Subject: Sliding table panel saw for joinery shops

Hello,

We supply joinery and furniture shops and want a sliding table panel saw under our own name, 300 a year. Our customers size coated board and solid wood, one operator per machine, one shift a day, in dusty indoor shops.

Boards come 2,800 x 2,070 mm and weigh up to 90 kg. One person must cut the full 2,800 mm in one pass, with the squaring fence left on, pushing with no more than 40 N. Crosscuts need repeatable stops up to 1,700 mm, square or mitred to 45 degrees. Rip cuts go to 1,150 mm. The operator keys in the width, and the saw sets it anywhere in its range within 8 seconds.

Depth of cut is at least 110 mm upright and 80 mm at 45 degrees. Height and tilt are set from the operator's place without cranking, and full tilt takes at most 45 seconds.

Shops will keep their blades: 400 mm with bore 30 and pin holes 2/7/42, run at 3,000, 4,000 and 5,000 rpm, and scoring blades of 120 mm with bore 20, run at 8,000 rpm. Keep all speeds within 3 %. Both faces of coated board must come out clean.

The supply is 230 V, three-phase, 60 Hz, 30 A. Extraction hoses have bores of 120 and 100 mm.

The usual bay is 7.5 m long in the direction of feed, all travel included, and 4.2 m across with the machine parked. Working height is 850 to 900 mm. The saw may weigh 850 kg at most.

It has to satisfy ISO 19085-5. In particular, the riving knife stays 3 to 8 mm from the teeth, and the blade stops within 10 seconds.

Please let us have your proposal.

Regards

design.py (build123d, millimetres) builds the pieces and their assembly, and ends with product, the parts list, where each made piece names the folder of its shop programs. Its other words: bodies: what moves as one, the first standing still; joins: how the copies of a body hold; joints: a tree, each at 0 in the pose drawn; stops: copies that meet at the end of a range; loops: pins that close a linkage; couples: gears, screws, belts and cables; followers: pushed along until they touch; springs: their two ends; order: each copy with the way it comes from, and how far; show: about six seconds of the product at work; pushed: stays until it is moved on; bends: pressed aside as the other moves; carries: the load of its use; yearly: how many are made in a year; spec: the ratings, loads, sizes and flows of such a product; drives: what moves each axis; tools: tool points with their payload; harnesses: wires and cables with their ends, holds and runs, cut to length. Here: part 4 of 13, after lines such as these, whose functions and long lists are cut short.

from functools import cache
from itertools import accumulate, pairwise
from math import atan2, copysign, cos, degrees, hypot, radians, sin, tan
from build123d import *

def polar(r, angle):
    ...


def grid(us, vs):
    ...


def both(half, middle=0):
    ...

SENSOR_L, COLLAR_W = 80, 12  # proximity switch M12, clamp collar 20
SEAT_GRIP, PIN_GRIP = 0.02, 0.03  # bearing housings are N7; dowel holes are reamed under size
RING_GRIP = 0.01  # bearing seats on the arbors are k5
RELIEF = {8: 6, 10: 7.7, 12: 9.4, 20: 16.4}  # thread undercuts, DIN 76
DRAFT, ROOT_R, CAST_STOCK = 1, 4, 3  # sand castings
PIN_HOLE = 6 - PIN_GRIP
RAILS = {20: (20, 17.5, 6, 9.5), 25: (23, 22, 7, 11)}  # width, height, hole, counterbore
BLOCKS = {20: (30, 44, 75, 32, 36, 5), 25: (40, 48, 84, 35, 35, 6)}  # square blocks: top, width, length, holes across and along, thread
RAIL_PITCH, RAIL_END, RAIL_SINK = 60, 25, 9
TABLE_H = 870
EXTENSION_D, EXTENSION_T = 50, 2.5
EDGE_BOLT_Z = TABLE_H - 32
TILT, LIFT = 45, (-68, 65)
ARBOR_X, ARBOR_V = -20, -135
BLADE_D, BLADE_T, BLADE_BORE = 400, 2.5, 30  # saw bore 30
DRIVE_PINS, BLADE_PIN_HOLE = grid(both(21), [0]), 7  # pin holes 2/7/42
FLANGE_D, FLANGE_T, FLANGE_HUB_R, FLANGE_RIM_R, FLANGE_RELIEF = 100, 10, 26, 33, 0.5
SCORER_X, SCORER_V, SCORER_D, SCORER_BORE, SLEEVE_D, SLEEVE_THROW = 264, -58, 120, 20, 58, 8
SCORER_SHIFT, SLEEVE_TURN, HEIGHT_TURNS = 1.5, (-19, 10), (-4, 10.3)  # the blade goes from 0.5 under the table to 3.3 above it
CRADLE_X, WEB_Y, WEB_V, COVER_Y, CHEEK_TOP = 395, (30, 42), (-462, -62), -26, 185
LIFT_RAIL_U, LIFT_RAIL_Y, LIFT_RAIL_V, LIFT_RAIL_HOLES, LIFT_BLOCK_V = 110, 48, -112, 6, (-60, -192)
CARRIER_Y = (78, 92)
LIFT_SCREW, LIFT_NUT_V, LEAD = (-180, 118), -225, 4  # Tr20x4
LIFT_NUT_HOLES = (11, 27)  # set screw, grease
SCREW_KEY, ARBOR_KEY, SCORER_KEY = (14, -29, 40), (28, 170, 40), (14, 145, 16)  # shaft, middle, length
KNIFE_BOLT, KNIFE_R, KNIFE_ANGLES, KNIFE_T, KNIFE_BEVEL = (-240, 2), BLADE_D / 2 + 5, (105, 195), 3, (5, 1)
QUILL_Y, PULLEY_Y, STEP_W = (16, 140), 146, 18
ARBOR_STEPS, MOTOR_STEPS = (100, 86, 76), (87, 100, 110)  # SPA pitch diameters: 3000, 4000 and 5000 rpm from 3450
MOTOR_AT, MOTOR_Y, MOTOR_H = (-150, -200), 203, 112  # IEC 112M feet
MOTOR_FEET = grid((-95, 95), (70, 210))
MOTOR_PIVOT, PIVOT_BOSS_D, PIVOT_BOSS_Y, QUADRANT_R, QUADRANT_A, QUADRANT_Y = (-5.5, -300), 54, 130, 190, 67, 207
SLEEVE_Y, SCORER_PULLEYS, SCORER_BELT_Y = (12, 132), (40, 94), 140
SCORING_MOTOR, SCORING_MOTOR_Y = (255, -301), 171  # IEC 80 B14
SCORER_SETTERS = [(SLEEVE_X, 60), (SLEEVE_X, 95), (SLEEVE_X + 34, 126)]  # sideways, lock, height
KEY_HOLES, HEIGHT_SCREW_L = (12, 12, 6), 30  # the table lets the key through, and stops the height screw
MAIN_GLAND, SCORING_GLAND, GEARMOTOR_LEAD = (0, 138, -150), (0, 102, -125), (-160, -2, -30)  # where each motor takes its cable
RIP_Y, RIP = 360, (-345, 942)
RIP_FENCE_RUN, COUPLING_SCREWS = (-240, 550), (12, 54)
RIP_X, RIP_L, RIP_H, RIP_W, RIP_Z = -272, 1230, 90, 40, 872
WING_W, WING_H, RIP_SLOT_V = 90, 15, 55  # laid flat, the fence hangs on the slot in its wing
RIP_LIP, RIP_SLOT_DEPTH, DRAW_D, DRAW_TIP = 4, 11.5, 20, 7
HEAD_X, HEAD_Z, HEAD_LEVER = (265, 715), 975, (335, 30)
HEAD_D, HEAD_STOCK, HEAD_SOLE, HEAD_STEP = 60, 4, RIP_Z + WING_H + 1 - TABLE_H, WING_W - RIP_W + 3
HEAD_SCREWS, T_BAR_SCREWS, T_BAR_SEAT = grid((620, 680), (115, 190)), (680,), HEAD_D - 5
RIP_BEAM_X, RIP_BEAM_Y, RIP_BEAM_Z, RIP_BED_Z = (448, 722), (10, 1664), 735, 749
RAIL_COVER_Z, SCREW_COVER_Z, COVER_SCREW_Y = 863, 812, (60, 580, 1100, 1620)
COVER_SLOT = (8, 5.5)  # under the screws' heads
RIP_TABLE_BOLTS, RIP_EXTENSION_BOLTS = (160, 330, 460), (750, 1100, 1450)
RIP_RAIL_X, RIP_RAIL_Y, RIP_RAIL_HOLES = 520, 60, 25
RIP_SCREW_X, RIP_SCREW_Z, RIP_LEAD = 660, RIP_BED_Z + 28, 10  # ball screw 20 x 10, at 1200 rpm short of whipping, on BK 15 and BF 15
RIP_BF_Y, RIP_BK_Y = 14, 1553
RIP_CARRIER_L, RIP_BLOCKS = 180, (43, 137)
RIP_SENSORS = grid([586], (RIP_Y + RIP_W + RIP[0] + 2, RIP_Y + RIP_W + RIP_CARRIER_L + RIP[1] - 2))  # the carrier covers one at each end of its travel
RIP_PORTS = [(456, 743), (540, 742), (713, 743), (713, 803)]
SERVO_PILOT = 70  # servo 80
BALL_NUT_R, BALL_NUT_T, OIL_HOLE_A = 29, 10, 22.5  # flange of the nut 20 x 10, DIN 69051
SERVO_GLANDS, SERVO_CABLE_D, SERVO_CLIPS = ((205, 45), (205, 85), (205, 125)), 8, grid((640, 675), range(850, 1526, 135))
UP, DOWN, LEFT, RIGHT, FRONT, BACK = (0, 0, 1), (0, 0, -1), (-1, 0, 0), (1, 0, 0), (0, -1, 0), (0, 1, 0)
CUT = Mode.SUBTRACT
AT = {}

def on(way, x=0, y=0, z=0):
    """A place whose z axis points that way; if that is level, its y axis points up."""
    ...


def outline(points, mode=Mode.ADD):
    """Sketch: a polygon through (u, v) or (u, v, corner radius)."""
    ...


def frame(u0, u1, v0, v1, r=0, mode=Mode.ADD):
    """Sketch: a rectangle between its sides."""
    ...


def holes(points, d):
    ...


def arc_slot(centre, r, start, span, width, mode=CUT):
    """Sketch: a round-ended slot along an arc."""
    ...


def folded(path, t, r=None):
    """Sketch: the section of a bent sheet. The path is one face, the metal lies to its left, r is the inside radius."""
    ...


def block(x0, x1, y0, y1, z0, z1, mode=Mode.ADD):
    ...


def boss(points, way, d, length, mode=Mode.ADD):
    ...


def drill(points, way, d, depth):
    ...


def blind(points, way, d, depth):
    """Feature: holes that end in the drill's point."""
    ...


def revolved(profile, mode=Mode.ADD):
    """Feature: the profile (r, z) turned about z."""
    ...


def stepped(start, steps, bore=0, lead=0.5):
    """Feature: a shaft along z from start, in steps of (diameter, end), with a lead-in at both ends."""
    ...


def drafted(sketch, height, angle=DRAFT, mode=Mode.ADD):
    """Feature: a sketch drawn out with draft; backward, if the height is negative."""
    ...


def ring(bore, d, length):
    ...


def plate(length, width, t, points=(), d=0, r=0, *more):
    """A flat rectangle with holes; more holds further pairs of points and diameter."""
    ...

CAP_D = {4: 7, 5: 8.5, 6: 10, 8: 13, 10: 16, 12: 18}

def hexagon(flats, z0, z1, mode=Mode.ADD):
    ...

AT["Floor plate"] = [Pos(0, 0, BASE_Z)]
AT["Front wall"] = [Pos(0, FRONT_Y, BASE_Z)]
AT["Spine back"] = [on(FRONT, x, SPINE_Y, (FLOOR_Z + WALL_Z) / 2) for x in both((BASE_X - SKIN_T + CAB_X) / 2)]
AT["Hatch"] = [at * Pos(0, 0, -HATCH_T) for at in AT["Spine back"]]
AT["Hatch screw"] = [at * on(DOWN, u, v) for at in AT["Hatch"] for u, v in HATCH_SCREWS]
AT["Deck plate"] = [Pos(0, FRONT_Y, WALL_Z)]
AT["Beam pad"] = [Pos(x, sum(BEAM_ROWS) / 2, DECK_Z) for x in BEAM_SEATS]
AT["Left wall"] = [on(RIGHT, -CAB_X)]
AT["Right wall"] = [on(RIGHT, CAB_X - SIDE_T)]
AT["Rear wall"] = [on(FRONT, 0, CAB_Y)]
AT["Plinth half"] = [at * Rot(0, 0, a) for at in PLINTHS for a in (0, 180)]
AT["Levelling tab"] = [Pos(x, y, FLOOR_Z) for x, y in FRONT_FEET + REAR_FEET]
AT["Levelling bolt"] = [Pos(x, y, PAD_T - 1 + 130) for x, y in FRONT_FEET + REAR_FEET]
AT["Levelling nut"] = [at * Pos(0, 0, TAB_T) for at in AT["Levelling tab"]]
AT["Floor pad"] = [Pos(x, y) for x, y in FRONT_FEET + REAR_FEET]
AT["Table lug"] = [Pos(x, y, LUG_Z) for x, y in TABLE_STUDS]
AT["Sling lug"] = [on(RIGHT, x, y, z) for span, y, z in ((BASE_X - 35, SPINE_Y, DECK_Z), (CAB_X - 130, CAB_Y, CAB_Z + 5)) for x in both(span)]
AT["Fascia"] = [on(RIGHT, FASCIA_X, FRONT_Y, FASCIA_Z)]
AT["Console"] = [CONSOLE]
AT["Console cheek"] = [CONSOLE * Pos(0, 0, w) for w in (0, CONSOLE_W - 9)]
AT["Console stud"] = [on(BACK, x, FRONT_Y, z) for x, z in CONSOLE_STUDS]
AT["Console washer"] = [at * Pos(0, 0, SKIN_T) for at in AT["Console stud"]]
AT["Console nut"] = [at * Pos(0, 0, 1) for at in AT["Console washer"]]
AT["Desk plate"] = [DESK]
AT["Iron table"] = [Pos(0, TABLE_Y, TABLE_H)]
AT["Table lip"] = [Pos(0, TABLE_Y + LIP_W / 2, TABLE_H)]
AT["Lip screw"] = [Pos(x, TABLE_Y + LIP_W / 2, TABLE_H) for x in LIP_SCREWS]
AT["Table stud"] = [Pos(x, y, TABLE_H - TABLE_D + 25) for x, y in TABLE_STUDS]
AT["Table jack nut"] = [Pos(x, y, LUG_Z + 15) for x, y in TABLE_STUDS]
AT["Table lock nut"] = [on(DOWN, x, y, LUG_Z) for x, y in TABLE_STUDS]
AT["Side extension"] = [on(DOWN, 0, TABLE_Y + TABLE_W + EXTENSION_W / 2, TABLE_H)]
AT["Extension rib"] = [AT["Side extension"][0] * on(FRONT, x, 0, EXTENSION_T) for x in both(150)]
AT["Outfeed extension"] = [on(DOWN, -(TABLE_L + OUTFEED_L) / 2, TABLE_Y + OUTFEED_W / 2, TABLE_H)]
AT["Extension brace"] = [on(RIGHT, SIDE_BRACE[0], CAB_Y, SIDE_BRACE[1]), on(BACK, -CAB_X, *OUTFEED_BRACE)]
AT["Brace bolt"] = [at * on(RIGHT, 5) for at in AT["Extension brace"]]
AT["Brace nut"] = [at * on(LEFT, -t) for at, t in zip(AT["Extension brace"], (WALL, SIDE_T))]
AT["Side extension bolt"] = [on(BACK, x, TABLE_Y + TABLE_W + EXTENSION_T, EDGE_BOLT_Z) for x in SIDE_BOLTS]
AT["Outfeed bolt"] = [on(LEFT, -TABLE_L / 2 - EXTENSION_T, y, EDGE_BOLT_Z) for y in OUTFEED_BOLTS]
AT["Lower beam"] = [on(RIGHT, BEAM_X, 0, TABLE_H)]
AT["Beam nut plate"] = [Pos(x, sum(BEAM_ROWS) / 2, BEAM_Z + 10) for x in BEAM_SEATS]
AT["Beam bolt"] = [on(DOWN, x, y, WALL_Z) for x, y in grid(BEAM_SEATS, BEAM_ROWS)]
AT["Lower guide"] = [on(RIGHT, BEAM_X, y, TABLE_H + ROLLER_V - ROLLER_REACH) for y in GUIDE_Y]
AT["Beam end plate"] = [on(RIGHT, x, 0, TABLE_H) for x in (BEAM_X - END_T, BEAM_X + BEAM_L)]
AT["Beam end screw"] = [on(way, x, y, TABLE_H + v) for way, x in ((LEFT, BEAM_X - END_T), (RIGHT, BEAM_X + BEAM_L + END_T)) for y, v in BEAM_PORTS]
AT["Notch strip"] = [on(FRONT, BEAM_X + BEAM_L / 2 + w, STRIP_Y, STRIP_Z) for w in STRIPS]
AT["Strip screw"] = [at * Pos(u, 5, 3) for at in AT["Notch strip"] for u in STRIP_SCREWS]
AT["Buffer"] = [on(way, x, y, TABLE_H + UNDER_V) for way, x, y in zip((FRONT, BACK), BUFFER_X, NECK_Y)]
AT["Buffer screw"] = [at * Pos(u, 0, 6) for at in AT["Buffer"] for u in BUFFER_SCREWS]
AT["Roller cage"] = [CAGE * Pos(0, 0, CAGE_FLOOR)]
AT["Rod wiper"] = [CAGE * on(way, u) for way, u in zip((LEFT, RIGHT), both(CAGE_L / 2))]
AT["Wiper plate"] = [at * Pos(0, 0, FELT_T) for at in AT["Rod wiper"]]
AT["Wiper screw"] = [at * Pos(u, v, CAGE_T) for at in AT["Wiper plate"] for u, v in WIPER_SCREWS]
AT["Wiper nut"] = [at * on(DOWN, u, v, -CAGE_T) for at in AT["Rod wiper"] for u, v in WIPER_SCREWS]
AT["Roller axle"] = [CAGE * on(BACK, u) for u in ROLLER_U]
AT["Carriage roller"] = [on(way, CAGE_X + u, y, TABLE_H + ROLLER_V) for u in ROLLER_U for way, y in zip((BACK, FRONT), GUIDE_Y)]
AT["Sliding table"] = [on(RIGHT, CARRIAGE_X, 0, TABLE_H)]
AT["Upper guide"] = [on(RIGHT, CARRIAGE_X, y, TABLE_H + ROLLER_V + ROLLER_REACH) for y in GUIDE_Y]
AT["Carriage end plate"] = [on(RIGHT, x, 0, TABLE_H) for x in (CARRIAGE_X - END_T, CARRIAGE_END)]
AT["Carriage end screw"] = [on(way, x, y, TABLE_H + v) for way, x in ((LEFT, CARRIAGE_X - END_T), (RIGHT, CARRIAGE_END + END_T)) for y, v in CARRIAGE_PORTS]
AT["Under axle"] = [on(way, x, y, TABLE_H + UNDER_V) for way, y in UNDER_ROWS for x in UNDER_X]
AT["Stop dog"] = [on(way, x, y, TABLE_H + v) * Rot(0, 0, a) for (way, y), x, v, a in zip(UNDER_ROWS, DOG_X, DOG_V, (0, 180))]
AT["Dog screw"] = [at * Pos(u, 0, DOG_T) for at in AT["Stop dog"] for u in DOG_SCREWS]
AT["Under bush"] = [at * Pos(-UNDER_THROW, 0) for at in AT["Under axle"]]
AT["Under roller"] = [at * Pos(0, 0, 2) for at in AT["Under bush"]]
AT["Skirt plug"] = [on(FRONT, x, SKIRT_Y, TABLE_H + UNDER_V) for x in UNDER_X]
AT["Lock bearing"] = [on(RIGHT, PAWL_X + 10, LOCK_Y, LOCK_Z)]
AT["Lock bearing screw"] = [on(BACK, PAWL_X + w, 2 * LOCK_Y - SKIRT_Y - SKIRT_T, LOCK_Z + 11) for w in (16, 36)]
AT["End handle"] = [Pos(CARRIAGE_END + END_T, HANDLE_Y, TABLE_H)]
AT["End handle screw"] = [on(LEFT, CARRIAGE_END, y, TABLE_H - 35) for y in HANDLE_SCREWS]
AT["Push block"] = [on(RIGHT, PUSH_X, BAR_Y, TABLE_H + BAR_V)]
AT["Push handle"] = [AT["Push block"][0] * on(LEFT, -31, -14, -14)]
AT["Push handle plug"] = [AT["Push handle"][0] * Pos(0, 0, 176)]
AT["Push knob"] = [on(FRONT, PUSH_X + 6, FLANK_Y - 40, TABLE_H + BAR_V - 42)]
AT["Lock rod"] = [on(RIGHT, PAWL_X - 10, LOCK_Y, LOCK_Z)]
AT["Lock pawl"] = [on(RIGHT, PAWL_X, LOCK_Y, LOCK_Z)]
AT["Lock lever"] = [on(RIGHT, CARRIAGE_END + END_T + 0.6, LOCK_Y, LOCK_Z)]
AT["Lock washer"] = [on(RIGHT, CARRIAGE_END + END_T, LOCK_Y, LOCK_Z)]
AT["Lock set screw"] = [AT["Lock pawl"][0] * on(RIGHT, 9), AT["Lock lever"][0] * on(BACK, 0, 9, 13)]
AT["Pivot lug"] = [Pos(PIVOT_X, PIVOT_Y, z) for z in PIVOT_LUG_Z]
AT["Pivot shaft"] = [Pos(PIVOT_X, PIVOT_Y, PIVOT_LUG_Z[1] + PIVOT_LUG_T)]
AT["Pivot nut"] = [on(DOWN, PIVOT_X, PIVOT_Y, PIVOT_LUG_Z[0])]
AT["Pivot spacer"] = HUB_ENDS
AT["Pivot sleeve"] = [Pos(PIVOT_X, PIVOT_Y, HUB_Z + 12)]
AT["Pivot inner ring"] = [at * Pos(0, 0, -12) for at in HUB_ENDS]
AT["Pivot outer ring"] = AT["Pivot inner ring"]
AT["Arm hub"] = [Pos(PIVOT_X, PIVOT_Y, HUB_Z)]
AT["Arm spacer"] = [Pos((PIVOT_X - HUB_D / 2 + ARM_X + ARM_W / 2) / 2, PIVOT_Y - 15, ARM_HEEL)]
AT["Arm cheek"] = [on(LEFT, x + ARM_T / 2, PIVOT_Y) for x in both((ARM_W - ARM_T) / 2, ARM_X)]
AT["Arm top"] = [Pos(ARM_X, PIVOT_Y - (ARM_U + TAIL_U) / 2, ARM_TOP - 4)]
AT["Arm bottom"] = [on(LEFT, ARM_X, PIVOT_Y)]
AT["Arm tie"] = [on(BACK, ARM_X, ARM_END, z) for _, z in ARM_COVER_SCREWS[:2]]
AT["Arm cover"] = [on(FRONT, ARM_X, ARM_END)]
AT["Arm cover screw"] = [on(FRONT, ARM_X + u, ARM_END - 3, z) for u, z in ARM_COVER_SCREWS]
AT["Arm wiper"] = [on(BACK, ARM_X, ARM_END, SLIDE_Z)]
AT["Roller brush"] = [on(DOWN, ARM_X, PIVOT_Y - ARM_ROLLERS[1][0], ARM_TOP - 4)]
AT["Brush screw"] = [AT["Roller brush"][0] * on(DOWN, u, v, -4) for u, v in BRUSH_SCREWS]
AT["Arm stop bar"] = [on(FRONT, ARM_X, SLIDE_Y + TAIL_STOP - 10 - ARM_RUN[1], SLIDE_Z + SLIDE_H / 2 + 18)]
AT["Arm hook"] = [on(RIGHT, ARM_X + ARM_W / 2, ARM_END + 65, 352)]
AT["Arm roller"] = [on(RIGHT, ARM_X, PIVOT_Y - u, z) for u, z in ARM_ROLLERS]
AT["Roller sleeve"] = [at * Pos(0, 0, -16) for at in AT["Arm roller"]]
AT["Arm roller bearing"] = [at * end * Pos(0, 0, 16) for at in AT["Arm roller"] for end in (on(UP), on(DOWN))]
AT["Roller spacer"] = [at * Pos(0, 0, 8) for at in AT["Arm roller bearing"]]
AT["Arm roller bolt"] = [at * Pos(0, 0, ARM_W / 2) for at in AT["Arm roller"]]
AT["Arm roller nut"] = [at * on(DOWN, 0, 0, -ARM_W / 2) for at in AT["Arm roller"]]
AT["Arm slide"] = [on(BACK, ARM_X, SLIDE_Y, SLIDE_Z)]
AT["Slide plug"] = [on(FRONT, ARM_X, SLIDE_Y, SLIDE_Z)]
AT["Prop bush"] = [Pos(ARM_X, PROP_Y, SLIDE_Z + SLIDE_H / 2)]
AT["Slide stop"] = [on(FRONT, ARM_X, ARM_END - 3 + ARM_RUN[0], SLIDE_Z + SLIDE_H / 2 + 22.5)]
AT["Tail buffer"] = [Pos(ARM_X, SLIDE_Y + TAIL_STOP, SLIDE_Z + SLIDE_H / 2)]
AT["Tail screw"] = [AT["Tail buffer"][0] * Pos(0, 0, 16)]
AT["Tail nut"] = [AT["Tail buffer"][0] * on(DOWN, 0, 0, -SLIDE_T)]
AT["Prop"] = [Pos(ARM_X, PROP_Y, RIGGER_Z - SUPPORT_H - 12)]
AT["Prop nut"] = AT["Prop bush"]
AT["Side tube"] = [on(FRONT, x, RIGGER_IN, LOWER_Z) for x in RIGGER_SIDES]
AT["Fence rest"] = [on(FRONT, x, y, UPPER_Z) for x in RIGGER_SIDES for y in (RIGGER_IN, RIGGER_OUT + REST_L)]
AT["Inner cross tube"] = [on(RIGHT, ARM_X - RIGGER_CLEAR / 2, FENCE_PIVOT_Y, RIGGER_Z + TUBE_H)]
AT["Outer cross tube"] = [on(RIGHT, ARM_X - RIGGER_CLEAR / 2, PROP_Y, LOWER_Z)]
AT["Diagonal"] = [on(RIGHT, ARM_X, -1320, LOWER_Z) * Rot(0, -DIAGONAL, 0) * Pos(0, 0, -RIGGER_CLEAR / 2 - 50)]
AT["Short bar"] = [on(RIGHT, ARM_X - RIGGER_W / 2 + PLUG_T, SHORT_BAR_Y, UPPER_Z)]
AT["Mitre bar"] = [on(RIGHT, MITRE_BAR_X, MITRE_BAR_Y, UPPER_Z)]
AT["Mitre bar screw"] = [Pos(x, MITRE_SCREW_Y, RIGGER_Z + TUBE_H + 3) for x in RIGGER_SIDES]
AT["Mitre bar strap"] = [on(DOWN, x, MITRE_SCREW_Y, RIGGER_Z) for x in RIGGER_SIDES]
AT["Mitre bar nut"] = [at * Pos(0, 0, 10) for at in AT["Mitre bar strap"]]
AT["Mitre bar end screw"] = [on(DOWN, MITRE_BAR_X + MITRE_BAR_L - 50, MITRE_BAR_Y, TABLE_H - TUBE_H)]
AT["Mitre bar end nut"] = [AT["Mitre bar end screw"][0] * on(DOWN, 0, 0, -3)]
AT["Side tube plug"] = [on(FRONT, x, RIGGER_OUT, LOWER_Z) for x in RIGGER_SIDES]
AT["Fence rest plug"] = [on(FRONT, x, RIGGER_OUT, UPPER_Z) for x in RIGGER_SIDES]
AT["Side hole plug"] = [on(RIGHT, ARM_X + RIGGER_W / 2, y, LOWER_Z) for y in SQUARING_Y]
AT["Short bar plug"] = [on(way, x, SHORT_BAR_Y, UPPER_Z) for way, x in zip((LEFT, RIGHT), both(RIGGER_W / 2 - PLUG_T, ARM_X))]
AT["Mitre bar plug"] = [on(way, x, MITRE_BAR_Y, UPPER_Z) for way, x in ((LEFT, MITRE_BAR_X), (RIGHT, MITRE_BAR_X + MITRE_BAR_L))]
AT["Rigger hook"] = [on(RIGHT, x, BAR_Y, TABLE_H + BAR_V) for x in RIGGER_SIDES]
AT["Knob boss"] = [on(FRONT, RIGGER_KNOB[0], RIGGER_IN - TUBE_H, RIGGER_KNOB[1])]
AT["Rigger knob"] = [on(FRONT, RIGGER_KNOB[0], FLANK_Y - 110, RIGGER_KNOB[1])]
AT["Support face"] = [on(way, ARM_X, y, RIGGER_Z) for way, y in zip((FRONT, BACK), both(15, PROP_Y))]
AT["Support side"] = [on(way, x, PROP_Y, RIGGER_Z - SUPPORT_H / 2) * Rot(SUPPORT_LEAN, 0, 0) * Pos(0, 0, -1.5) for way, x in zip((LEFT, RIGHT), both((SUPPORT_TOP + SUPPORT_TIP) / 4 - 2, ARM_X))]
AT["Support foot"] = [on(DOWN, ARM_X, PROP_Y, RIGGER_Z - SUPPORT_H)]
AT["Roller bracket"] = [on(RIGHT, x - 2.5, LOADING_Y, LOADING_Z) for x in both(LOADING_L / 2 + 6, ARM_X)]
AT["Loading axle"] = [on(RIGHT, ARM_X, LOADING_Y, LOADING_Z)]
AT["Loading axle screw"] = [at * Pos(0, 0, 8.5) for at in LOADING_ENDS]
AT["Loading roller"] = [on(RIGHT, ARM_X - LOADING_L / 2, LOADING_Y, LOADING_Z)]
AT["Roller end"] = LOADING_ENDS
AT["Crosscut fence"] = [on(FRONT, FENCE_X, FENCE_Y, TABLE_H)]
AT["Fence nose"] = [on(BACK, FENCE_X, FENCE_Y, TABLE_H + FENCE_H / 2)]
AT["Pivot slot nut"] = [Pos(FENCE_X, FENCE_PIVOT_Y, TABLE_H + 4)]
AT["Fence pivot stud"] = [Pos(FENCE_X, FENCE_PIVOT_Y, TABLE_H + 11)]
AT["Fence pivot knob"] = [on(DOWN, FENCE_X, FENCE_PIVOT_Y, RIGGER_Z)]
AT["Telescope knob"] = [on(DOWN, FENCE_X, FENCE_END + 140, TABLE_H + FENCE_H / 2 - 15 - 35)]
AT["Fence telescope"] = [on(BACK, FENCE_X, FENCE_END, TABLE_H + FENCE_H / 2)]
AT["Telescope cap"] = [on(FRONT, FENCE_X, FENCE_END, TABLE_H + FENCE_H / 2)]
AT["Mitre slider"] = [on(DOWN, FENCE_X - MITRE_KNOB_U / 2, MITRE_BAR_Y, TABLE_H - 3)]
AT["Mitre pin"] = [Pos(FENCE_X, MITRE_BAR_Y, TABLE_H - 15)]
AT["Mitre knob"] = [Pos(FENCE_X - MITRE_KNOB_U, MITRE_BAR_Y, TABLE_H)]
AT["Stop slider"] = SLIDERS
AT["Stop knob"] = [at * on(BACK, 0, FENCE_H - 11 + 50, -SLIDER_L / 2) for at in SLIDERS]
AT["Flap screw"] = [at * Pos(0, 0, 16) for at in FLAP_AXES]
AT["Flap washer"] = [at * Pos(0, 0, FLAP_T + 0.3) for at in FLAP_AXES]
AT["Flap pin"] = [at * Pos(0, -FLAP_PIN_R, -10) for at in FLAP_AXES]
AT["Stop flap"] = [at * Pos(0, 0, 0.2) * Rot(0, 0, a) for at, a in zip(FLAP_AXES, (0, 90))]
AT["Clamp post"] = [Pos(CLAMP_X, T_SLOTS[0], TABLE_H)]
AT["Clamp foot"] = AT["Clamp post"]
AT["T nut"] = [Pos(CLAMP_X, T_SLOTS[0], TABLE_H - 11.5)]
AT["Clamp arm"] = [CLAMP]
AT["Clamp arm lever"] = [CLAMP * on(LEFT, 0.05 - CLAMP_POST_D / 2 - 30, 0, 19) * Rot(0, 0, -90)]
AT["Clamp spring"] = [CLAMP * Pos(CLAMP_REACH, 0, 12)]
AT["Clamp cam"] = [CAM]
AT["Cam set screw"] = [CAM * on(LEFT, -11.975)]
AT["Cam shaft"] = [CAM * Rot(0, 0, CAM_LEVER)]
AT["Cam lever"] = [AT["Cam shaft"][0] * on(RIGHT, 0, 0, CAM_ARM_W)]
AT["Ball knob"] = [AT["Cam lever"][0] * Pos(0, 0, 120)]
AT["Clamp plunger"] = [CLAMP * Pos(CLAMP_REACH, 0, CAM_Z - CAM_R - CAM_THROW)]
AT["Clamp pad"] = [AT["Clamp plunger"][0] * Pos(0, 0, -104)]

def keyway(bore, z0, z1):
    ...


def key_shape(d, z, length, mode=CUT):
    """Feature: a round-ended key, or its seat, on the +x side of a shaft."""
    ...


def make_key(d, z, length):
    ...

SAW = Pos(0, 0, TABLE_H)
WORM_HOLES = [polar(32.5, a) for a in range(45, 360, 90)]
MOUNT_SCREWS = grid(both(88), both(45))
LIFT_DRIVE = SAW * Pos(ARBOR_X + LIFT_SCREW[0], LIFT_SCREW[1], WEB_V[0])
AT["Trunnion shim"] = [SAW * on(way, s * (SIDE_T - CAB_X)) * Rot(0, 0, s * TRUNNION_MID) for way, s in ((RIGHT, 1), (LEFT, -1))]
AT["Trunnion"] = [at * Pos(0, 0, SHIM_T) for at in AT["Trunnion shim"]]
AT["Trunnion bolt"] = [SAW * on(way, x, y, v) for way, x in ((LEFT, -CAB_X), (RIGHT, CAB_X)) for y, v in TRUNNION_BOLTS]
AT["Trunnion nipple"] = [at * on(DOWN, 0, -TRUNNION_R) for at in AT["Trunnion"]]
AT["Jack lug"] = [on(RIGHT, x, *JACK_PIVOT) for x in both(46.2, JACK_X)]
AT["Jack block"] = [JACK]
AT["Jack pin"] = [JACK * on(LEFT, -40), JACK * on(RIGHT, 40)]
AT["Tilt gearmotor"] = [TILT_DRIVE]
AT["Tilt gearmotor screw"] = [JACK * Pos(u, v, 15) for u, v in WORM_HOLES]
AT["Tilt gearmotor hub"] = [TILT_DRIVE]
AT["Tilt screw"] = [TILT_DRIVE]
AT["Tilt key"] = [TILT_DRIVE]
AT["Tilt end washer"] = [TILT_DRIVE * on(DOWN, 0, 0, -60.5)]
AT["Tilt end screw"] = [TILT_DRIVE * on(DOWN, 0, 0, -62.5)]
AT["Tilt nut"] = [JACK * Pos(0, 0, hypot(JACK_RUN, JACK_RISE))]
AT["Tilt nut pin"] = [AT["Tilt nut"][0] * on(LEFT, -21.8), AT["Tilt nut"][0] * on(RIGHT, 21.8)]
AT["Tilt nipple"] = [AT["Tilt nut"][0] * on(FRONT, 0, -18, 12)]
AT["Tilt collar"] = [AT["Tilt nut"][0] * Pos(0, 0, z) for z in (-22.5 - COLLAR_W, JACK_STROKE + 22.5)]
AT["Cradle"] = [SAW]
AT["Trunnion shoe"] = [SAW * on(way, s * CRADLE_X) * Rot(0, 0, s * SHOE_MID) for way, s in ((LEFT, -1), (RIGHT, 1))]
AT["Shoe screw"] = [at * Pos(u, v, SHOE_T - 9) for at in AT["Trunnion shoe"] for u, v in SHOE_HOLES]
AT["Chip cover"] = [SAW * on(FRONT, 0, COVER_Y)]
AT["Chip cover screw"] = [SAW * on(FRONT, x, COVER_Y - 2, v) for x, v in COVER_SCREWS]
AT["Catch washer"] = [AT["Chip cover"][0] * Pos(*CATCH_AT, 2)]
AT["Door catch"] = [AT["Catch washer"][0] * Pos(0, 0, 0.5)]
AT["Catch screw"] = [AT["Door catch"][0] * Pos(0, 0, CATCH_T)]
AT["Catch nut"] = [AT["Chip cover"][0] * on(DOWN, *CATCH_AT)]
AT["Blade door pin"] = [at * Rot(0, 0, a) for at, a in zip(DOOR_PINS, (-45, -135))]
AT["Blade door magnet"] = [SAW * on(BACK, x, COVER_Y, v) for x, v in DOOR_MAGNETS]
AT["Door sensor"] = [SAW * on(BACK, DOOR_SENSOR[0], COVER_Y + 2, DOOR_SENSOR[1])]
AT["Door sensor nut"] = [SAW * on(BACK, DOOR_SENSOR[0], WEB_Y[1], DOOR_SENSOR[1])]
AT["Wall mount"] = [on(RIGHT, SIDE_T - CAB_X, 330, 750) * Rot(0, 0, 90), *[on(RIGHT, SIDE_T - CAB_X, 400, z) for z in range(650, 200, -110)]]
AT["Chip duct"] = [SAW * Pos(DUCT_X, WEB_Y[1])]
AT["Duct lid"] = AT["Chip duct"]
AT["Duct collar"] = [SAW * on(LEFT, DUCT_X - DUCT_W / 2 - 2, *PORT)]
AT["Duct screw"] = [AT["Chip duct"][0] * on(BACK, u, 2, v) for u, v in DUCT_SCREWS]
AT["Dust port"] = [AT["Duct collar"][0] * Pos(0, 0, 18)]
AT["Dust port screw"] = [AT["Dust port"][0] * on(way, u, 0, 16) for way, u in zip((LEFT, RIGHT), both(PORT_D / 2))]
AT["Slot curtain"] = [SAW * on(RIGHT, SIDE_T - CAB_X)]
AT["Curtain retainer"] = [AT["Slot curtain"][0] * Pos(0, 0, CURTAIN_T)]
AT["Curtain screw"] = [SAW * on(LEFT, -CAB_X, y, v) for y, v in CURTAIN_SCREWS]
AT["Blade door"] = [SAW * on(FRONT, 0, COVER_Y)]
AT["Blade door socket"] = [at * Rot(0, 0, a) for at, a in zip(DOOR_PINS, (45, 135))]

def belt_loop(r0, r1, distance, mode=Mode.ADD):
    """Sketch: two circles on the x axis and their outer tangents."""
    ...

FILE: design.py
@cache
def make_v_belt():
    r0, r1, flank = ARBOR_STEPS[1] / 2, MOTOR_STEPS[1] / 2, tan(radians(17))
    with BuildSketch() as pitch_line:
        belt_loop(r0, r1, hypot(*MOTOR_AT))
    with BuildPart() as p:
        for edge in pitch_line.edges():
            with BuildSketch(Plane(edge @ 0, x_dir=UP, z_dir=edge % 0)):
                out = 1 if (edge % 0).cross(Vector(UP)).dot(edge @ 0 - Vector(r0, 0)) > 0 else -1
                outline([(s * (5.5 + h * flank), out * h) for s, h in ((-1, -7.3), (1, -7.3), (1, 2.7), (-1, 2.7))])
            sweep(path=edge)
    return p.part


def terminal_box(gland, thread, side, rise):
    """Feature: the square box on a motor, with a terminal block across its far end."""
    _, y, z = gland
    block(*both(side / 2), y - rise - 25, y + rise, z, z + side)
    block(*both(side / 2 - 4), *both(rise - 3, y), z + 8, z + side - 20, CUT)
    drill([gland], UP, thread, 8)


@cache
def make_main_motor():
    with BuildPart() as p:
        revolved([(15.1, -2), (45, -2), (100, -22, 12), (100, -250), (110, -250), (110, -340, 25), (0, -340), (0, -40), (15.1, -40)])
        with Locations(*[Rot(0, 0, a) * Pos(103, 0, -145) for a in range(-15, 196, 15)]):
            Box(14, 4, 200)
        block(-113, 113, -MOTOR_H, 12 - MOTOR_H, -230, -50)
        block(-60, 60, -MOTOR_H, -75, -230, -50)
        terminal_box(MAIN_GLAND, 25, 110, 22)
        drill([(u, -MOTOR_H, -w) for u, w in MOTOR_FEET], BACK, 12, 12)
    return p.part


@cache
def make_main_motor_shaft():
    with BuildPart() as p:
        stepped(-40, [(30, 0), (28, 60)])
        add(make_key(28, 30, 45))
    return p.part


@cache
def make_motor_base():
    return plate(230, 230, 10, [(w - 127, u) for u, w in MOTOR_FEET], 10, 8)


@cache
def make_motor_hinge_tube():
    return ring(30, 45, 238)


@cache
def make_motor_pivot():
    with BuildPart() as p:
        stepped(CARRIER_Y[0] + 2, [(30.04, PIVOT_BOSS_Y), (40, QUADRANT_Y), (29.9, 465)], lead=1)
    return p.part


@cache
def make_tension_quadrant():
    with BuildPart() as p:
        with BuildSketch():
            outline([(-30, -30, 29), (QUADRANT_R + 22, -50, 20), (QUADRANT_R + 22, 50, 20), (-30, 30, 29)])
            Circle(22.6, mode=CUT)
            arc_slot((0, 0), QUADRANT_R, -8, 16, 12.5)
        extrude(amount=8)
    return p.part


@cache
def make_quadrant_post():
    back = CARRIER_Y[1]
    with BuildPart() as p:
        stepped(back - 14, [(12, back - 2), (RELIEF[12], back), (25, QUADRANT_Y)])
        blind([(0, 0, QUADRANT_Y)], DOWN, 12, 30)
        drill([(-15, 0, back + 40)], RIGHT, 8, 30)  # for a tommy bar
    return p.part


def knife_blank():
    x, z = KNIFE_BOLT
    tip, heel = (polar(KNIFE_R, a) for a in KNIFE_ANGLES)
    with BuildPart(mode=Mode.PRIVATE) as p:
        with BuildSketch():
            with BuildLine():
                RadiusArc(heel, tip, KNIFE_R)
                Line(tip, (-85, tip[1]))
                RadiusArc((-275, 0), (-85, tip[1]), 260)
                Polyline((-275, 0), (-275, heel[1]), heel)
            make_face()
            frame(*both(6.25, x), -80, z + 6.25, 6, CUT)
        extrude(amount=KNIFE_T / 2, both=True)
    return p.part


@cache
def make_riving_knife():
    r, (width, depth) = KNIFE_R, KNIFE_BEVEL
    with BuildPart() as p:
        add(knife_blank())
        for s in (-1, 1):  # the leading edge is bevelled
            revolved([(r - 1, s * (KNIFE_T / 2 - depth - depth / width)), (r + width, s * KNIFE_T / 2), (r - 1, s * KNIFE_T / 2)], CUT)
    return p.part


@cache
def make_knife_clamp():
    return plate(36, 45, 6, [(0, 0)], 12.5, 4)


CARRIER = SAW * Pos(ARBOR_X, 0, ARBOR_V)
ARBOR, ARBOR_END = CARRIER * on(BACK), PULLEY_Y + 3 * STEP_W
CARRIER_SCREWS = [(x + u, z + v) for x, z in grid(both(LIFT_RAIL_U), LIFT_BLOCK_V) for u, v in grid(both(16), both(18))]
QUADRANT_POST = tuple(a + b for a, b in zip(MOTOR_PIVOT, polar(QUADRANT_R, QUADRANT_A)))
MOTOR = CARRIER * on(FRONT, MOTOR_AT[0], MOTOR_Y, MOTOR_AT[1]) * Rot(0, 0, 90)
MOTOR_HINGE = CARRIER * on(BACK, MOTOR_PIVOT[0], 0, MOTOR_PIVOT[1])
AT["Lift rail"] = [SAW * on(BACK, x, LIFT_RAIL_Y, LIFT_RAIL_V) * Rot(0, 0, -90) for x in both(LIFT_RAIL_U, ARBOR_X)]
AT["Lift rail screw"] = [at * Pos(k * RAIL_PITCH, 0, RAILS[20][1] - RAIL_SINK) for at in AT["Lift rail"] for k in range(LIFT_RAIL_HOLES)]
AT["Lift gearmotor"] = [LIFT_DRIVE]
AT["Lift gearmotor screw"] = [LIFT_DRIVE * Pos(u, v, 12) for u, v in WORM_HOLES]
AT["Lift gearmotor hub"] = [LIFT_DRIVE]
AT["Lift screw"] = [LIFT_DRIVE]
AT["Lift key"] = [LIFT_DRIVE]
AT["Lift end washer"] = [LIFT_DRIVE * on(DOWN, 0, 0, -60.5)]
AT["Lift end screw"] = [LIFT_DRIVE * on(DOWN, 0, 0, -62.5)]
AT["Lift carrier"] = [CARRIER]
AT["Lift block"] = [CARRIER * on(BACK, x, LIFT_RAIL_Y, z) * Rot(0, 0, -90) for x, z in grid(both(LIFT_RAIL_U), LIFT_BLOCK_V)]
AT["Lift block screw"] = [CARRIER * on(BACK, x, CARRIER_Y[1], z) for x, z in CARRIER_SCREWS]
AT["Lift nut"] = [CARRIER * Pos(*LIFT_SCREW, LIFT_NUT_V)]
AT["Lift nut set screw"] = [AT["Lift nut"][0] * on(LEFT, -27, 0, LIFT_NUT_HOLES[0])]
AT["Lift nipple"] = [AT["Lift nut"][0] * on(LEFT, -25.6, 0, LIFT_NUT_HOLES[1])]
AT["Lift collar"] = [AT["Lift nut"][0] * Pos(0, 0, z) for z in (LIFT[0] - 8.5 - COLLAR_W, LIFT[1] + 40.5)]
AT["Arbor outer ring"] = [ARBOR * Pos(0, 0, y) for y in (QUILL_Y[0], QUILL_Y[1] - 13)]
AT["Circlip"] = [ARBOR * on(way, 0, 0, y) for way, y in ((UP, QUILL_Y[0] + 13), (DOWN, QUILL_Y[1] - 13))]
AT["Riving knife"] = [CARRIER * on(FRONT)]
AT["Knife clamp"] = [CARRIER * on(FRONT, KNIFE_BOLT[0], -KNIFE_T / 2, KNIFE_BOLT[1])]
AT["Knife bolt"] = [AT["Knife clamp"][0] * Pos(0, 0, 6)]
AT["Motor pivot"] = [MOTOR_HINGE]
AT["Motor hinge tube"] = [MOTOR_HINGE * Pos(0, 0, QUADRANT_Y)]
AT["Motor collar"] = [MOTOR_HINGE * Pos(0, 0, QUADRANT_Y + 238)]
AT["Motor base"] = [CARRIER * on(RIGHT, MOTOR_AT[0] + MOTOR_H, MOTOR_Y + 127, MOTOR_AT[1])]
AT["Tension quadrant"] = [MOTOR_HINGE * Pos(0, 0, QUADRANT_Y) * Rot(0, 0, 180 - QUADRANT_A)]
AT["Quadrant post"] = [CARRIER * on(BACK, QUADRANT_POST[0], 0, QUADRANT_POST[1])]
AT["Tension lever"] = [AT["Quadrant post"][0] * Pos(0, 0, QUADRANT_Y + 8) * Rot(0, 0, -90)]
AT["Main motor"] = [MOTOR]
AT["Main motor gland"] = [MOTOR * on(DOWN, *MAIN_GLAND)]
AT["Motor bolt"] = [MOTOR * on(BACK, u, 12 - MOTOR_H, -w) for u, w in MOTOR_FEET]
AT["V belt"] = [CARRIER * on(FRONT, 0, PULLEY_Y + 1.5 * STEP_W) * Rot(0, 0, degrees(atan2(MOTOR_AT[1], MOTOR_AT[0])))]
AT["Main motor shaft"] = [MOTOR]
AT["Motor pulley"] = [CARRIER * on(BACK, MOTOR_AT[0], PULLEY_Y, MOTOR_AT[1]) * Rot(0, 0, 90)]
AT["Motor pulley set screw"] = [AT["Motor pulley"][0] * on(LEFT, -30, 0, STEP_W / 2)]
AT["Arbor"] = [ARBOR]
AT["Arbor inner ring"] = AT["Arbor outer ring"]
AT["Arbor spacer"] = [ARBOR * Pos(0, 0, QUILL_Y[0] + 13)]
AT["Arbor key"] = [ARBOR]
AT["Arbor pulley"] = [ARBOR * Pos(0, 0, PULLEY_Y)]
AT["Arbor end washer"] = [ARBOR * Pos(0, 0, ARBOR_END)]
AT["Arbor end bolt"] = [ARBOR * Pos(0, 0, ARBOR_END + 4)]
AT["Fixed flange"] = [ARBOR * Pos(0, 0, BLADE_T / 2)]

AT["Drive pin"] = [AT["Fixed flange"][0] * on(DOWN, u, v, FLANGE_T - 0.5) for u, v in DRIVE_PINS]
AT["Blade flange"] = [ARBOR * on(DOWN, 0, 0, -BLADE_T / 2)]
AT["Main blade"] = [ARBOR * on(DOWN)]
AT["Arbor nut"] = [AT["Blade flange"][0] * Pos(0, 0, FLANGE_T)]


# --- Saw unit: scorer


@cache
def make_scorer_sleeve():
    front, back = SLEEVE_Y
    groove = SCORER_SETTERS[0][1]
    with BuildPart() as p:
        stepped(front, [(SLEEVE_D - 0.04, groove - 3.02), (SLEEVE_D - 9, groove + 3.02), (SLEEVE_D - 0.04, back)])
        drill([(SLEEVE_THROW, 0, front)], UP, 28, back - front)
        drill([(SLEEVE_THROW, 0, front), (SLEEVE_THROW, 0, back - 10)], UP, 35 - SEAT_GRIP, 10)  # housing seats 6003
        drill([(-SLEEVE_D / 2, 0, SCORER_SETTERS[2][1])], RIGHT, PIN_HOLE, 22)
    return p.part


@cache
def make_scorer_eccentric():
    with BuildPart() as p:
        stepped(-15, [(14, 0)])
        boss([(SCORER_SHIFT, 0, -15)], DOWN, 6, 4)
        hexagon(6, -6, 0, CUT)
        blind([(0, 0)], DOWN, 6.1, 7.5)
    return p.part


@cache
def make_scorer_arbor():
    with BuildPart() as p:
        stepped(-5, [(SCORER_BORE - 0.02, BLADE_T / 2), (50, 7), (22, SLEEVE_Y[0]), (17 + RING_GRIP, SLEEVE_Y[1] - 0.5), (13.98, 158)])
        key_shape(*SCORER_KEY)
        blind([(0, 0, -5)], UP, 8, 18)
        blind([(0, 0, 158)], DOWN, 5, 14)
    return p.part


@cache
def make_scorer_flange():
    with BuildPart() as p:
        revolved([(SCORER_BORE / 2, 0), (25, 0), (25, 3), (14, 8), (4.2, 8), (4.2, 4.5), (SCORER_BORE / 2, 4.5)])
    return p.part


@cache
def make_scorer_spacer():
    return ring(17.03, 22, SLEEVE_Y[1] - SLEEVE_Y[0] - 20)


@cache
def make_scorer_pulley():
    d = SCORER_PULLEYS[0]
    with BuildPart() as p:
        stepped(SLEEVE_Y[1], [(22, 136), (d + 5, 138), (d, 157), (d + 5, 159)], bore=14)
        keyway(14, 130, 160)
    return p.part


@cache
def make_scoring_motor_pulley():
    with BuildPart() as p:
        stepped(124, [(40, 138), (SCORER_PULLEYS[1], 157)], bore=19)
        keyway(19, 120, 160)
        drill([(0, 0, 134)], LEFT, 6, 20)
    return p.part


@cache
def make_flat_belt():
    r0, r1 = (d / 2 for d in SCORER_PULLEYS)
    with BuildPart() as p:
        with BuildSketch():
            belt_loop(r0 + 1.5, r1 + 1.5, hypot(*SCORER_SPAN))
            belt_loop(r0, r1, hypot(*SCORER_SPAN), CUT)
        extrude(amount=15)
    return p.part


@cache
def make_scoring_mount():
    height = SCORING_MOTOR_Y - 5 - WEB_Y[1]
    with BuildPart() as p:
        with BuildSketch():
            folded([(-100, 0), (-65, 0), (-65, height), (65, height), (65, 0), (100, 0)], 5)
        extrude(amount=70, both=True)
        drill([(0, height)], BACK, 80.1, 5)
        drill([(u, height, v) for u, v in B14_HOLES], BACK, 6.6, 5)
        with BuildSketch(Plane.XZ):  # slots to tension the belt
            with Locations(*MOUNT_SCREWS):
                SlotOverall(25, 9, rotation=90)
        extrude(amount=-5, mode=CUT)
    return p.part


@cache
def make_scoring_motor():
    with BuildPart() as p:
        revolved([(10.1, 3), (40, 3), (40, 0), (60, 0), (60, -12), (72, -22, 5), (72, -175), (79, -175), (79, -240, 18), (0, -240), (0, -30), (10.1, -30)])
        with Locations(*[Rot(0, 0, a) * Pos(74, 0, -102) for a in range(0, 360, 20)]):
            Box(10, 3, 140)
        terminal_box(SCORING_GLAND, 16, 90, 18)
        drill(B14_HOLES, DOWN, 6, 13)
    return p.part


@cache
def make_scoring_motor_shaft():
    with BuildPart() as p:
        stepped(-30, [(20, 0), (19, 40)])
        add(make_key(19, 22, 30))
    return p.part


SCORER = SAW * on(BACK, SCORER_X, 0, SCORER_V)
SCORER_SPAN = (SCORING_MOTOR[0] - SCORER_X, SCORING_MOTOR[1] - SCORER_V)
B14_HOLES = [polar(50, a) for a in range(45, 360, 90)]
AT["Scorer sleeve"] = [SCORER * Pos(-SLEEVE_THROW, 0)]
AT["Sleeve pin"] = [AT["Scorer sleeve"][0] * on(LEFT, -13, 0, SCORER_SETTERS[2][1])]
AT["Scorer eccentric"] = [SAW * Pos(*SCORER_SETTERS[0], SCORER_V + SLEEVE_D / 2 + 15.5)]  # the table keeps its pin in the groove
AT["Scorer set screw"] = [SAW * Pos(*SCORER_SETTERS[1], SCORER_V + SLEEVE_D / 2 - 0.02 + 16)]
AT["Scorer height screw"] = [SAW * Pos(*SCORER_SETTERS[2], SCORER_V + 3 + HEIGHT_SCREW_L)]
AT["Scorer outer ring"] = [SCORER * Pos(0, 0, y) for y in (SLEEVE_Y[0], SLEEVE_Y[1] - 10)]
AT["Scoring mount"] = [SAW * Pos(SCORING_MOTOR[0], WEB_Y[1], SCORING_MOTOR[1])]
AT["Scoring mount screw"] = [AT["Scoring mount"][0] * on(BACK, u, 5, v) for u, v in MOUNT_SCREWS]
AT["Scoring motor"] = [SAW * on(FRONT, SCORING_MOTOR[0], SCORING_MOTOR_Y, SCORING_MOTOR[1])]
AT["Scoring motor gland"] = [AT["Scoring motor"][0] * on(DOWN, *SCORING_GLAND)]
AT["Scoring motor screw"] = [AT["Scoring motor"][0] * Pos(u, v, 5) for u, v in B14_HOLES]
AT["Flat belt"] = [SAW * on(FRONT, SCORER_X, SCORER_BELT_Y + 15, SCORER_V) * Rot(0, 0, degrees(atan2(SCORER_SPAN[1], SCORER_SPAN[0])))]
AT["Scoring motor shaft"] = [AT["Scoring motor"][0] * Rot(0, 0, -90)]
AT["Scoring motor pulley"] = [SAW * on(BACK, SCORING_MOTOR[0], 0, SCORING_MOTOR[1]) * Rot(0, 0, -90)]
AT["Scoring pulley set screw"] = [AT["Scoring motor pulley"][0] * on(LEFT, -19.5, 0, 134)]
AT["Scorer arbor"] = [SCORER]
AT["Scorer inner ring"] = AT["Scorer outer ring"]
AT["Scorer spacer"] = [SCORER * Pos(0, 0, SLEEVE_Y[0] + 10)]
AT["Scorer key"] = [SCORER]
AT["Scorer pulley"] = [SCORER]
AT["Scorer end washer"] = [SCORER * Pos(0, 0, 159)]
AT["Scorer end screw"] = [SCORER * Pos(0, 0, 161)]
AT["Scoring blade"] = [SCORER]
AT["Scorer flange"] = [SCORER * on(DOWN, 0, 0, -BLADE_T / 2)]
AT["Scorer bolt"] = [AT["Scorer flange"][0] * Pos(0, 0, 8)]


# --- Rip fence


@cache
def make_rip_beam():
    """The section is (x, z); it runs from the motor's end toward the blade."""
    (x0, x1), (near, far) = RIP_BEAM_X, RIP_BEAM_Y
    floor = RIP_BEAM_Z + 7
    with BuildPart() as p:
        with BuildSketch():
            outline([(x0, RIP_BEAM_Z, 3), (x1, RIP_BEAM_Z, 3), (x1, SCREW_COVER_Z, 2), (x1 - 20, SCREW_COVER_Z), (x1 - 20, 796, 2), (x1 - 6, 792, 3),
                     (x1 - 6, RIP_BED_Z, 3), (622, RIP_BED_Z), (615, floor), (557, floor), (550, RIP_BED_Z), (502, RIP_BED_Z), (495, floor), (470, floor),
                     (x0 + 7, 757), (x0 + 7, RAIL_COVER_Z - 8, 3), (x0 + 24, RAIL_COVER_Z - 8), (x0 + 24, RAIL_COVER_Z), (x0, RAIL_COVER_Z)])
        extrude(amount=far - near)
        drill([(x0, EDGE_BOLT_Z, far - y) for y in RIP_TABLE_BOLTS + RIP_EXTENSION_BOLTS], RIGHT, 11, 7)
        drill([(RIP_RAIL_X, RIP_BEAM_Z, far - RIP_RAIL_Y - k * RAIL_PITCH) for k in range(RIP_RAIL_HOLES)], BACK, 6, 14)
        drill([(x, RIP_BEAM_Z, far - y) for x, y in SUPPORT_SCREWS], BACK, 6, 14)
        drill([(x, RIP_BEAM_Z, far - y) for x, y in SERVO_CLIPS], BACK, 5, 14)
        drill([(x, RIP_BEAM_Z, far - y) for x, y in RIP_SENSORS], BACK, 12, 14)
        drill([(x0 + 16, RAIL_COVER_Z, far - y) for y in COVER_SCREW_Y], FRONT, 5, 8)
        blind([(x1 - 13, SCREW_COVER_Z, far - y) for y in COVER_SCREW_Y], FRONT, 5, 12)
        blind(RIP_PORTS, UP, 6, 20)
        blind([(u, v, far - near) for u, v in RIP_PORTS], DOWN, 6, 20)
    return p.part


def rip_end(t, motor):
    x0, x1 = RIP_BEAM_X
    with BuildPart() as p:
        with BuildSketch():
            outline([(x0, RIP_BEAM_Z - 4, 3), (x1, RIP_BEAM_Z - 4, 3), (x1, 822, 5), (590, 822, 5), (590, RAIL_COVER_Z, 3), (x0, RAIL_COVER_Z)])
            holes(RIP_PORTS, 6.6)
            if motor:
                holes([(RIP_SCREW_X, RIP_SCREW_Z)], SERVO_PILOT)
                holes([(RIP_SCREW_X + u, RIP_SCREW_Z + v) for u, v in SERVO_HOLES], 6)
        extrude(amount=t)
    return p.part


@cache
def make_servo_plate():
    return rip_end(10, True)


@cache
def make_rip_end_plate():
    return rip_end(2, False)


def cover_slots(x):
    """Feature: the slots for a cover's screws, which lie along the beam."""
    with BuildSketch(Plane.XZ) as slots:
        with Locations(*[(x, RIP_BEAM_Y[1] - y) for y in COVER_SCREW_Y]):
            SlotOverall(*COVER_SLOT, rotation=90)
    extrude(slots.sketch, -2, mode=CUT)


@cache
def make_rail_cover():
    near, far = RIP_BEAM_Y
    with BuildPart() as p:
        with BuildSketch():
            folded([(RIP_BEAM_X[0] + 1, 0), (588.5, 0), (588.5, -46)], 1.5)
        extrude(amount=far - near)
        cover_slots(RIP_BEAM_X[0] + 16)
    return p.part


@cache
def make_screw_cover():
    near, far = RIP_BEAM_Y
    with BuildPart() as p:
        with BuildSketch():
            folded([(634, 0), (RIP_BEAM_X[1], 0), (RIP_BEAM_X[1], -16)], 1.5)
        extrude(amount=far - near)
        cover_slots(RIP_BEAM_X[1] - 13)
    return p.part


@cache
def make_rip_carrier():
    """The section is (x, z); z = 0 is the face for the ball nut."""
    seat = RIP_BED_Z + BLOCKS[25][0]
    with BuildPart() as p:
        with BuildSketch():
            outline([(494, seat), (627, seat, 6), (627, 752, 3), (693, 752, 3), (693, 808, 3), (630, 808, 3), (630, 820, 3), (700, 820, 3), (700, TABLE_H),
                     (594, TABLE_H), (594, 808, 4), (494, 808, 3)])
            holes([(RIP_SCREW_X, RIP_SCREW_Z)], 24)
        extrude(amount=RIP_CARRIER_L)
        drill([(RIP_SCREW_X, RIP_SCREW_Z)], UP, 36, 42)  # nut housing 20
        blind([(RIP_SCREW_X + u, RIP_SCREW_Z + v) for u, v in BALL_NUT_HOLES], UP, 6, 15)
        drill([(x, seat, RIP_CARRIER_L - y) for x, y in RIP_BLOCK_SCREWS], BACK, 6.6, 20)
        blind([(x, TABLE_H, RIP_CARRIER_L + RIP_W - y) for x, y in HEAD_SCREWS], FRONT, 10, 28)
    return p.part


@cache
def make_ball_screw():
    with BuildPart() as p:
        stepped(RIP_BF_Y + 4, [(15, RIP_BF_Y + 20), (20, RIP_BK_Y), (15, RIP_BK_Y + 40), (12, RIP_BK_Y + 60)])
    return p.part


@cache
def make_ball_nut():
    with BuildPart() as p:
        with BuildSketch():
            Circle(BALL_NUT_R)
            Rectangle(60, 44, mode=Mode.INTERSECT)
            holes(BALL_NUT_HOLES, 6.6)
        extrude(amount=BALL_NUT_T)
        with Locations(OIL_HOLE):
            Hole(3, 7)
        boss([(0, 0)], DOWN, 35.98, 40)
        Hole(10.05)
    return p.part


@cache
def make_screw_support(length, rows):
    with BuildPart() as p:
        block(-35, 35, -28, 10, 0, length)
        block(-20, 20, 10, 20, 0, length)
        drill([(0, 0)], UP, 15.05, length)
        drill([(u, -28, w) for u, w in grid(both(27), rows)], BACK, 6.6, 38)
    return p.part


@cache
def make_coupling():
    with BuildPart() as p:
        revolved([(6, 0), (20, 0), (20, 66), (9.5, 66), (9.5, 36), (6, 36)])
        for z in COUPLING_SCREWS:
            block(0, 20, -0.75, 0.75, *both(12, z), CUT)
            drill([(14, -0.75, z)], FRONT, 5, 20)
            drill([(14, 0, z)], BACK, 5.5, 20)
            drill([(14, 5, z)], BACK, 9, 20)
    return p.part


@cache
def make_servo():
    with BuildPart() as p:
        with BuildSketch():
            RectangleRounded(80, 80, 5)
            holes(SERVO_HOLES, 6.6)
        extrude(amount=-8)
        with BuildSketch(Plane.XY.offset(-8)):
            Rectangle(80, 80)
            chamfer(vertices(), 26)
        extrude(amount=-122)
        boss([(0, 0)], UP, SERVO_PILOT - 0.05, 3)
        block(-14, 14, -60, -40, -125, -55)
        drill([(0, 0, 3)], DOWN, 19.1, 23)
    return p.part


def fence_head_casting():
    """Feature: the fence head as cast. It parts in the stock on its face."""
    sole, top, stock = HEAD_SOLE - CAST_STOCK, HEAD_Z - TABLE_H, HEAD_STOCK
    with BuildSketch(Plane.XZ.offset(stock)) as body:
        frame(*HEAD_X, sole, top, 6)
    drafted(body.sketch, -HEAD_D - stock)
    fillet(edges().group_by(Axis.Y)[-1], ROOT_R)
    with BuildSketch(Plane.XZ.offset(stock)) as foot:
        frame(592, 708, -6, 28, 6)
    drafted(foot.sketch, -RIP_CARRIER_L - stock)
    fillet([edge for edge in edges().filter_by_position(Axis.Y, *both(0.1, HEAD_D)) if edge.center().X > 590 and sole + 5 < edge.center().Z < 28], 3)
    with BuildPart(mode=Mode.PRIVATE) as sand:  # pockets
        with BuildSketch(Plane.XZ.offset(-HEAD_D)):
            frame(HEAD_LEVER[0] + 16, 498, sole + 16, top - 12, 10)
            frame(510, 662, sole + 16, top - 12, 10)
        extrude(amount=HEAD_D - 12, taper=2 * DRAFT)
        fillet(sand.edges().group_by(Axis.Y)[0], ROOT_R)
    add(sand.part, mode=CUT)


@cache
def make_fence_head():
    """The origin is in the back of the fence, at table height."""
    top = HEAD_Z - TABLE_H
    with BuildPart() as p:
        fence_head_casting()
        block(0, 800, 0, 200, 0, 200, Mode.INTERSECT)
        block(0, 800, 0, HEAD_STEP, 0, HEAD_SOLE, CUT)
        drill([(x, y - RIP_W) for x, y in HEAD_SCREWS], UP, 11, 24)
        drill([(x, y - RIP_W, 24) for x, y in HEAD_SCREWS], UP, 18, 5)
        drill([(x, 0, RIP_Z + RIP_SLOT_V - TABLE_H) for x in T_BAR_SCREWS], BACK, 6.6, HEAD_D)
        drill([(x, T_BAR_SEAT, RIP_Z + RIP_SLOT_V - TABLE_H) for x in T_BAR_SCREWS], BACK, 12, HEAD_D)
        drill([(*HEAD_LEVER, top)], DOWN, 10, HEAD_Z - RIP_Z - RIP_SLOT_V)
        drill([(*HEAD_LEVER, top)], DOWN, 10.5, 14)
        drill([(HEAD_LEVER[0], 0, RIP_Z + RIP_SLOT_V - TABLE_H)], BACK, DRAW_D, HEAD_D)
    return p.part


@cache
def make_t_bar():
    """Its tongue is lower than the fence's lips, so that it squeezes them against the head."""
    with BuildPart() as p:
        with BuildSketch():
            frame(-RIP_LIP, -0.5, -5.8, 5.8)
            frame(0.5 - RIP_SLOT_DEPTH, -RIP_LIP, -10.5, 10.5)
        extrude(amount=HEAD_X[1] - HEAD_X[0] - 20)
        drill([(0, 0, x - HEAD_X[0] - 10) for x in T_BAR_SCREWS], LEFT, 6, RIP_SLOT_DEPTH)
        drill([(0, 0, HEAD_LEVER[0] - HEAD_X[0] - 10)], LEFT, 8, RIP_SLOT_DEPTH)
    return p.part

@cache
def make_draw_pin():
    """The tip of the lever's stud bears on its cone and draws the T bar."""
    r, touch = DRAW_D / 2 - 0.02, HEAD_LEVER[1] + 5
    with BuildPart() as p:
        revolved([(0, -11), (3.2, -11), (4, -10.2), (4, -3), (RELIEF[8] / 2, -3), (RELIEF[8] / 2, -0.5), (5.75, -0.5), (5.75, 2), (r, 2), (r, 18),
                  (DRAW_TIP - 2, 23), (DRAW_TIP - 2, touch - 2), (r, touch + r - DRAW_TIP), (r, HEAD_D - 3), (r - 1, HEAD_D - 2), (0, HEAD_D - 2)])
        hexagon(6, HEAD_D - 6, HEAD_D, CUT)
        blind([(0, 0, HEAD_D - 2)], DOWN, 6.1, 5.5)
    return p.part


@cache
def make_rip_fence():
    with BuildPart() as p:
        with BuildSketch():
            outline([(0, 0, 1), (WING_W, 0, 1), (WING_W, WING_H, 1), (RIP_W, WING_H), (RIP_W, RIP_H, 1), (0, RIP_H, 1)])
            for half, start in ((6, 0), (11, RIP_LIP)):
                frame(RIP_W - RIP_SLOT_DEPTH, RIP_W - start, *both(half, RIP_SLOT_V), mode=CUT)
                frame(*both(half, RIP_SLOT_V), start, RIP_SLOT_DEPTH, mode=CUT)
            frame(RIP_SLOT_V + 14, WING_W - 3, 3, WING_H - 3, 1.5, CUT)
            outline([(*corner, 1.5) for corner in ((3, 3), (37, 3), (37, 41), (23, 41), (23, 69), (37, 69), (37, 87), (3, 87))], CUT)
        extrude(amount=RIP_L)
        drill([(RIP_W, RIP_SLOT_V, RIP_STOP_X - RIP_X)], LEFT, 4, 20)
    return p.part


RIP_STOP_X = HEAD_X[1] - 10 - RIP_FENCE_RUN[0] + CAP_D[4] / 2
SERVO_HOLES = [polar(45, a) for a in range(45, 360, 90)]
BALL_NUT_HOLES = [polar(23.5, a) for a in (-45, 0, 45, 135, 180, 225)]
OIL_HOLE = Rot(0, 0, OIL_HOLE_A) * on(RIGHT, BALL_NUT_R, 0, BALL_NUT_T / 2)
SUPPORT_SCREWS = grid(both(27, RIP_SCREW_X), (RIP_BF_Y + 10, RIP_BK_Y + 6, RIP_BK_Y + 21))
RIP_BLOCK_SCREWS = [(x, y + v) for y in RIP_BLOCKS for x, v in grid(both(17.5, RIP_RAIL_X), both(17.5))]
RIP_AXIS = on(BACK, RIP_SCREW_X, 0, RIP_SCREW_Z)
RIP_BACK = RIP_Y + RIP_W
SERVO = on(FRONT, RIP_SCREW_X, RIP_BEAM_Y[1] + 10, RIP_SCREW_Z)
AT["Rip beam"] = [on(FRONT, 0, RIP_BEAM_Y[1])]
AT["Rip beam bolt"] = [on(RIGHT, RIP_BEAM_X[0] + 7, y, EDGE_BOLT_Z) for y in RIP_TABLE_BOLTS + RIP_EXTENSION_BOLTS]
AT["Rip beam nut"] = [on(LEFT, RIP_BEAM_X[0] - EXTENSION_T, y, EDGE_BOLT_Z) for y in RIP_EXTENSION_BOLTS]
AT["Rip rail"] = [Pos(RIP_RAIL_X, RIP_RAIL_Y, RIP_BED_Z) * Rot(0, 0, 90)]
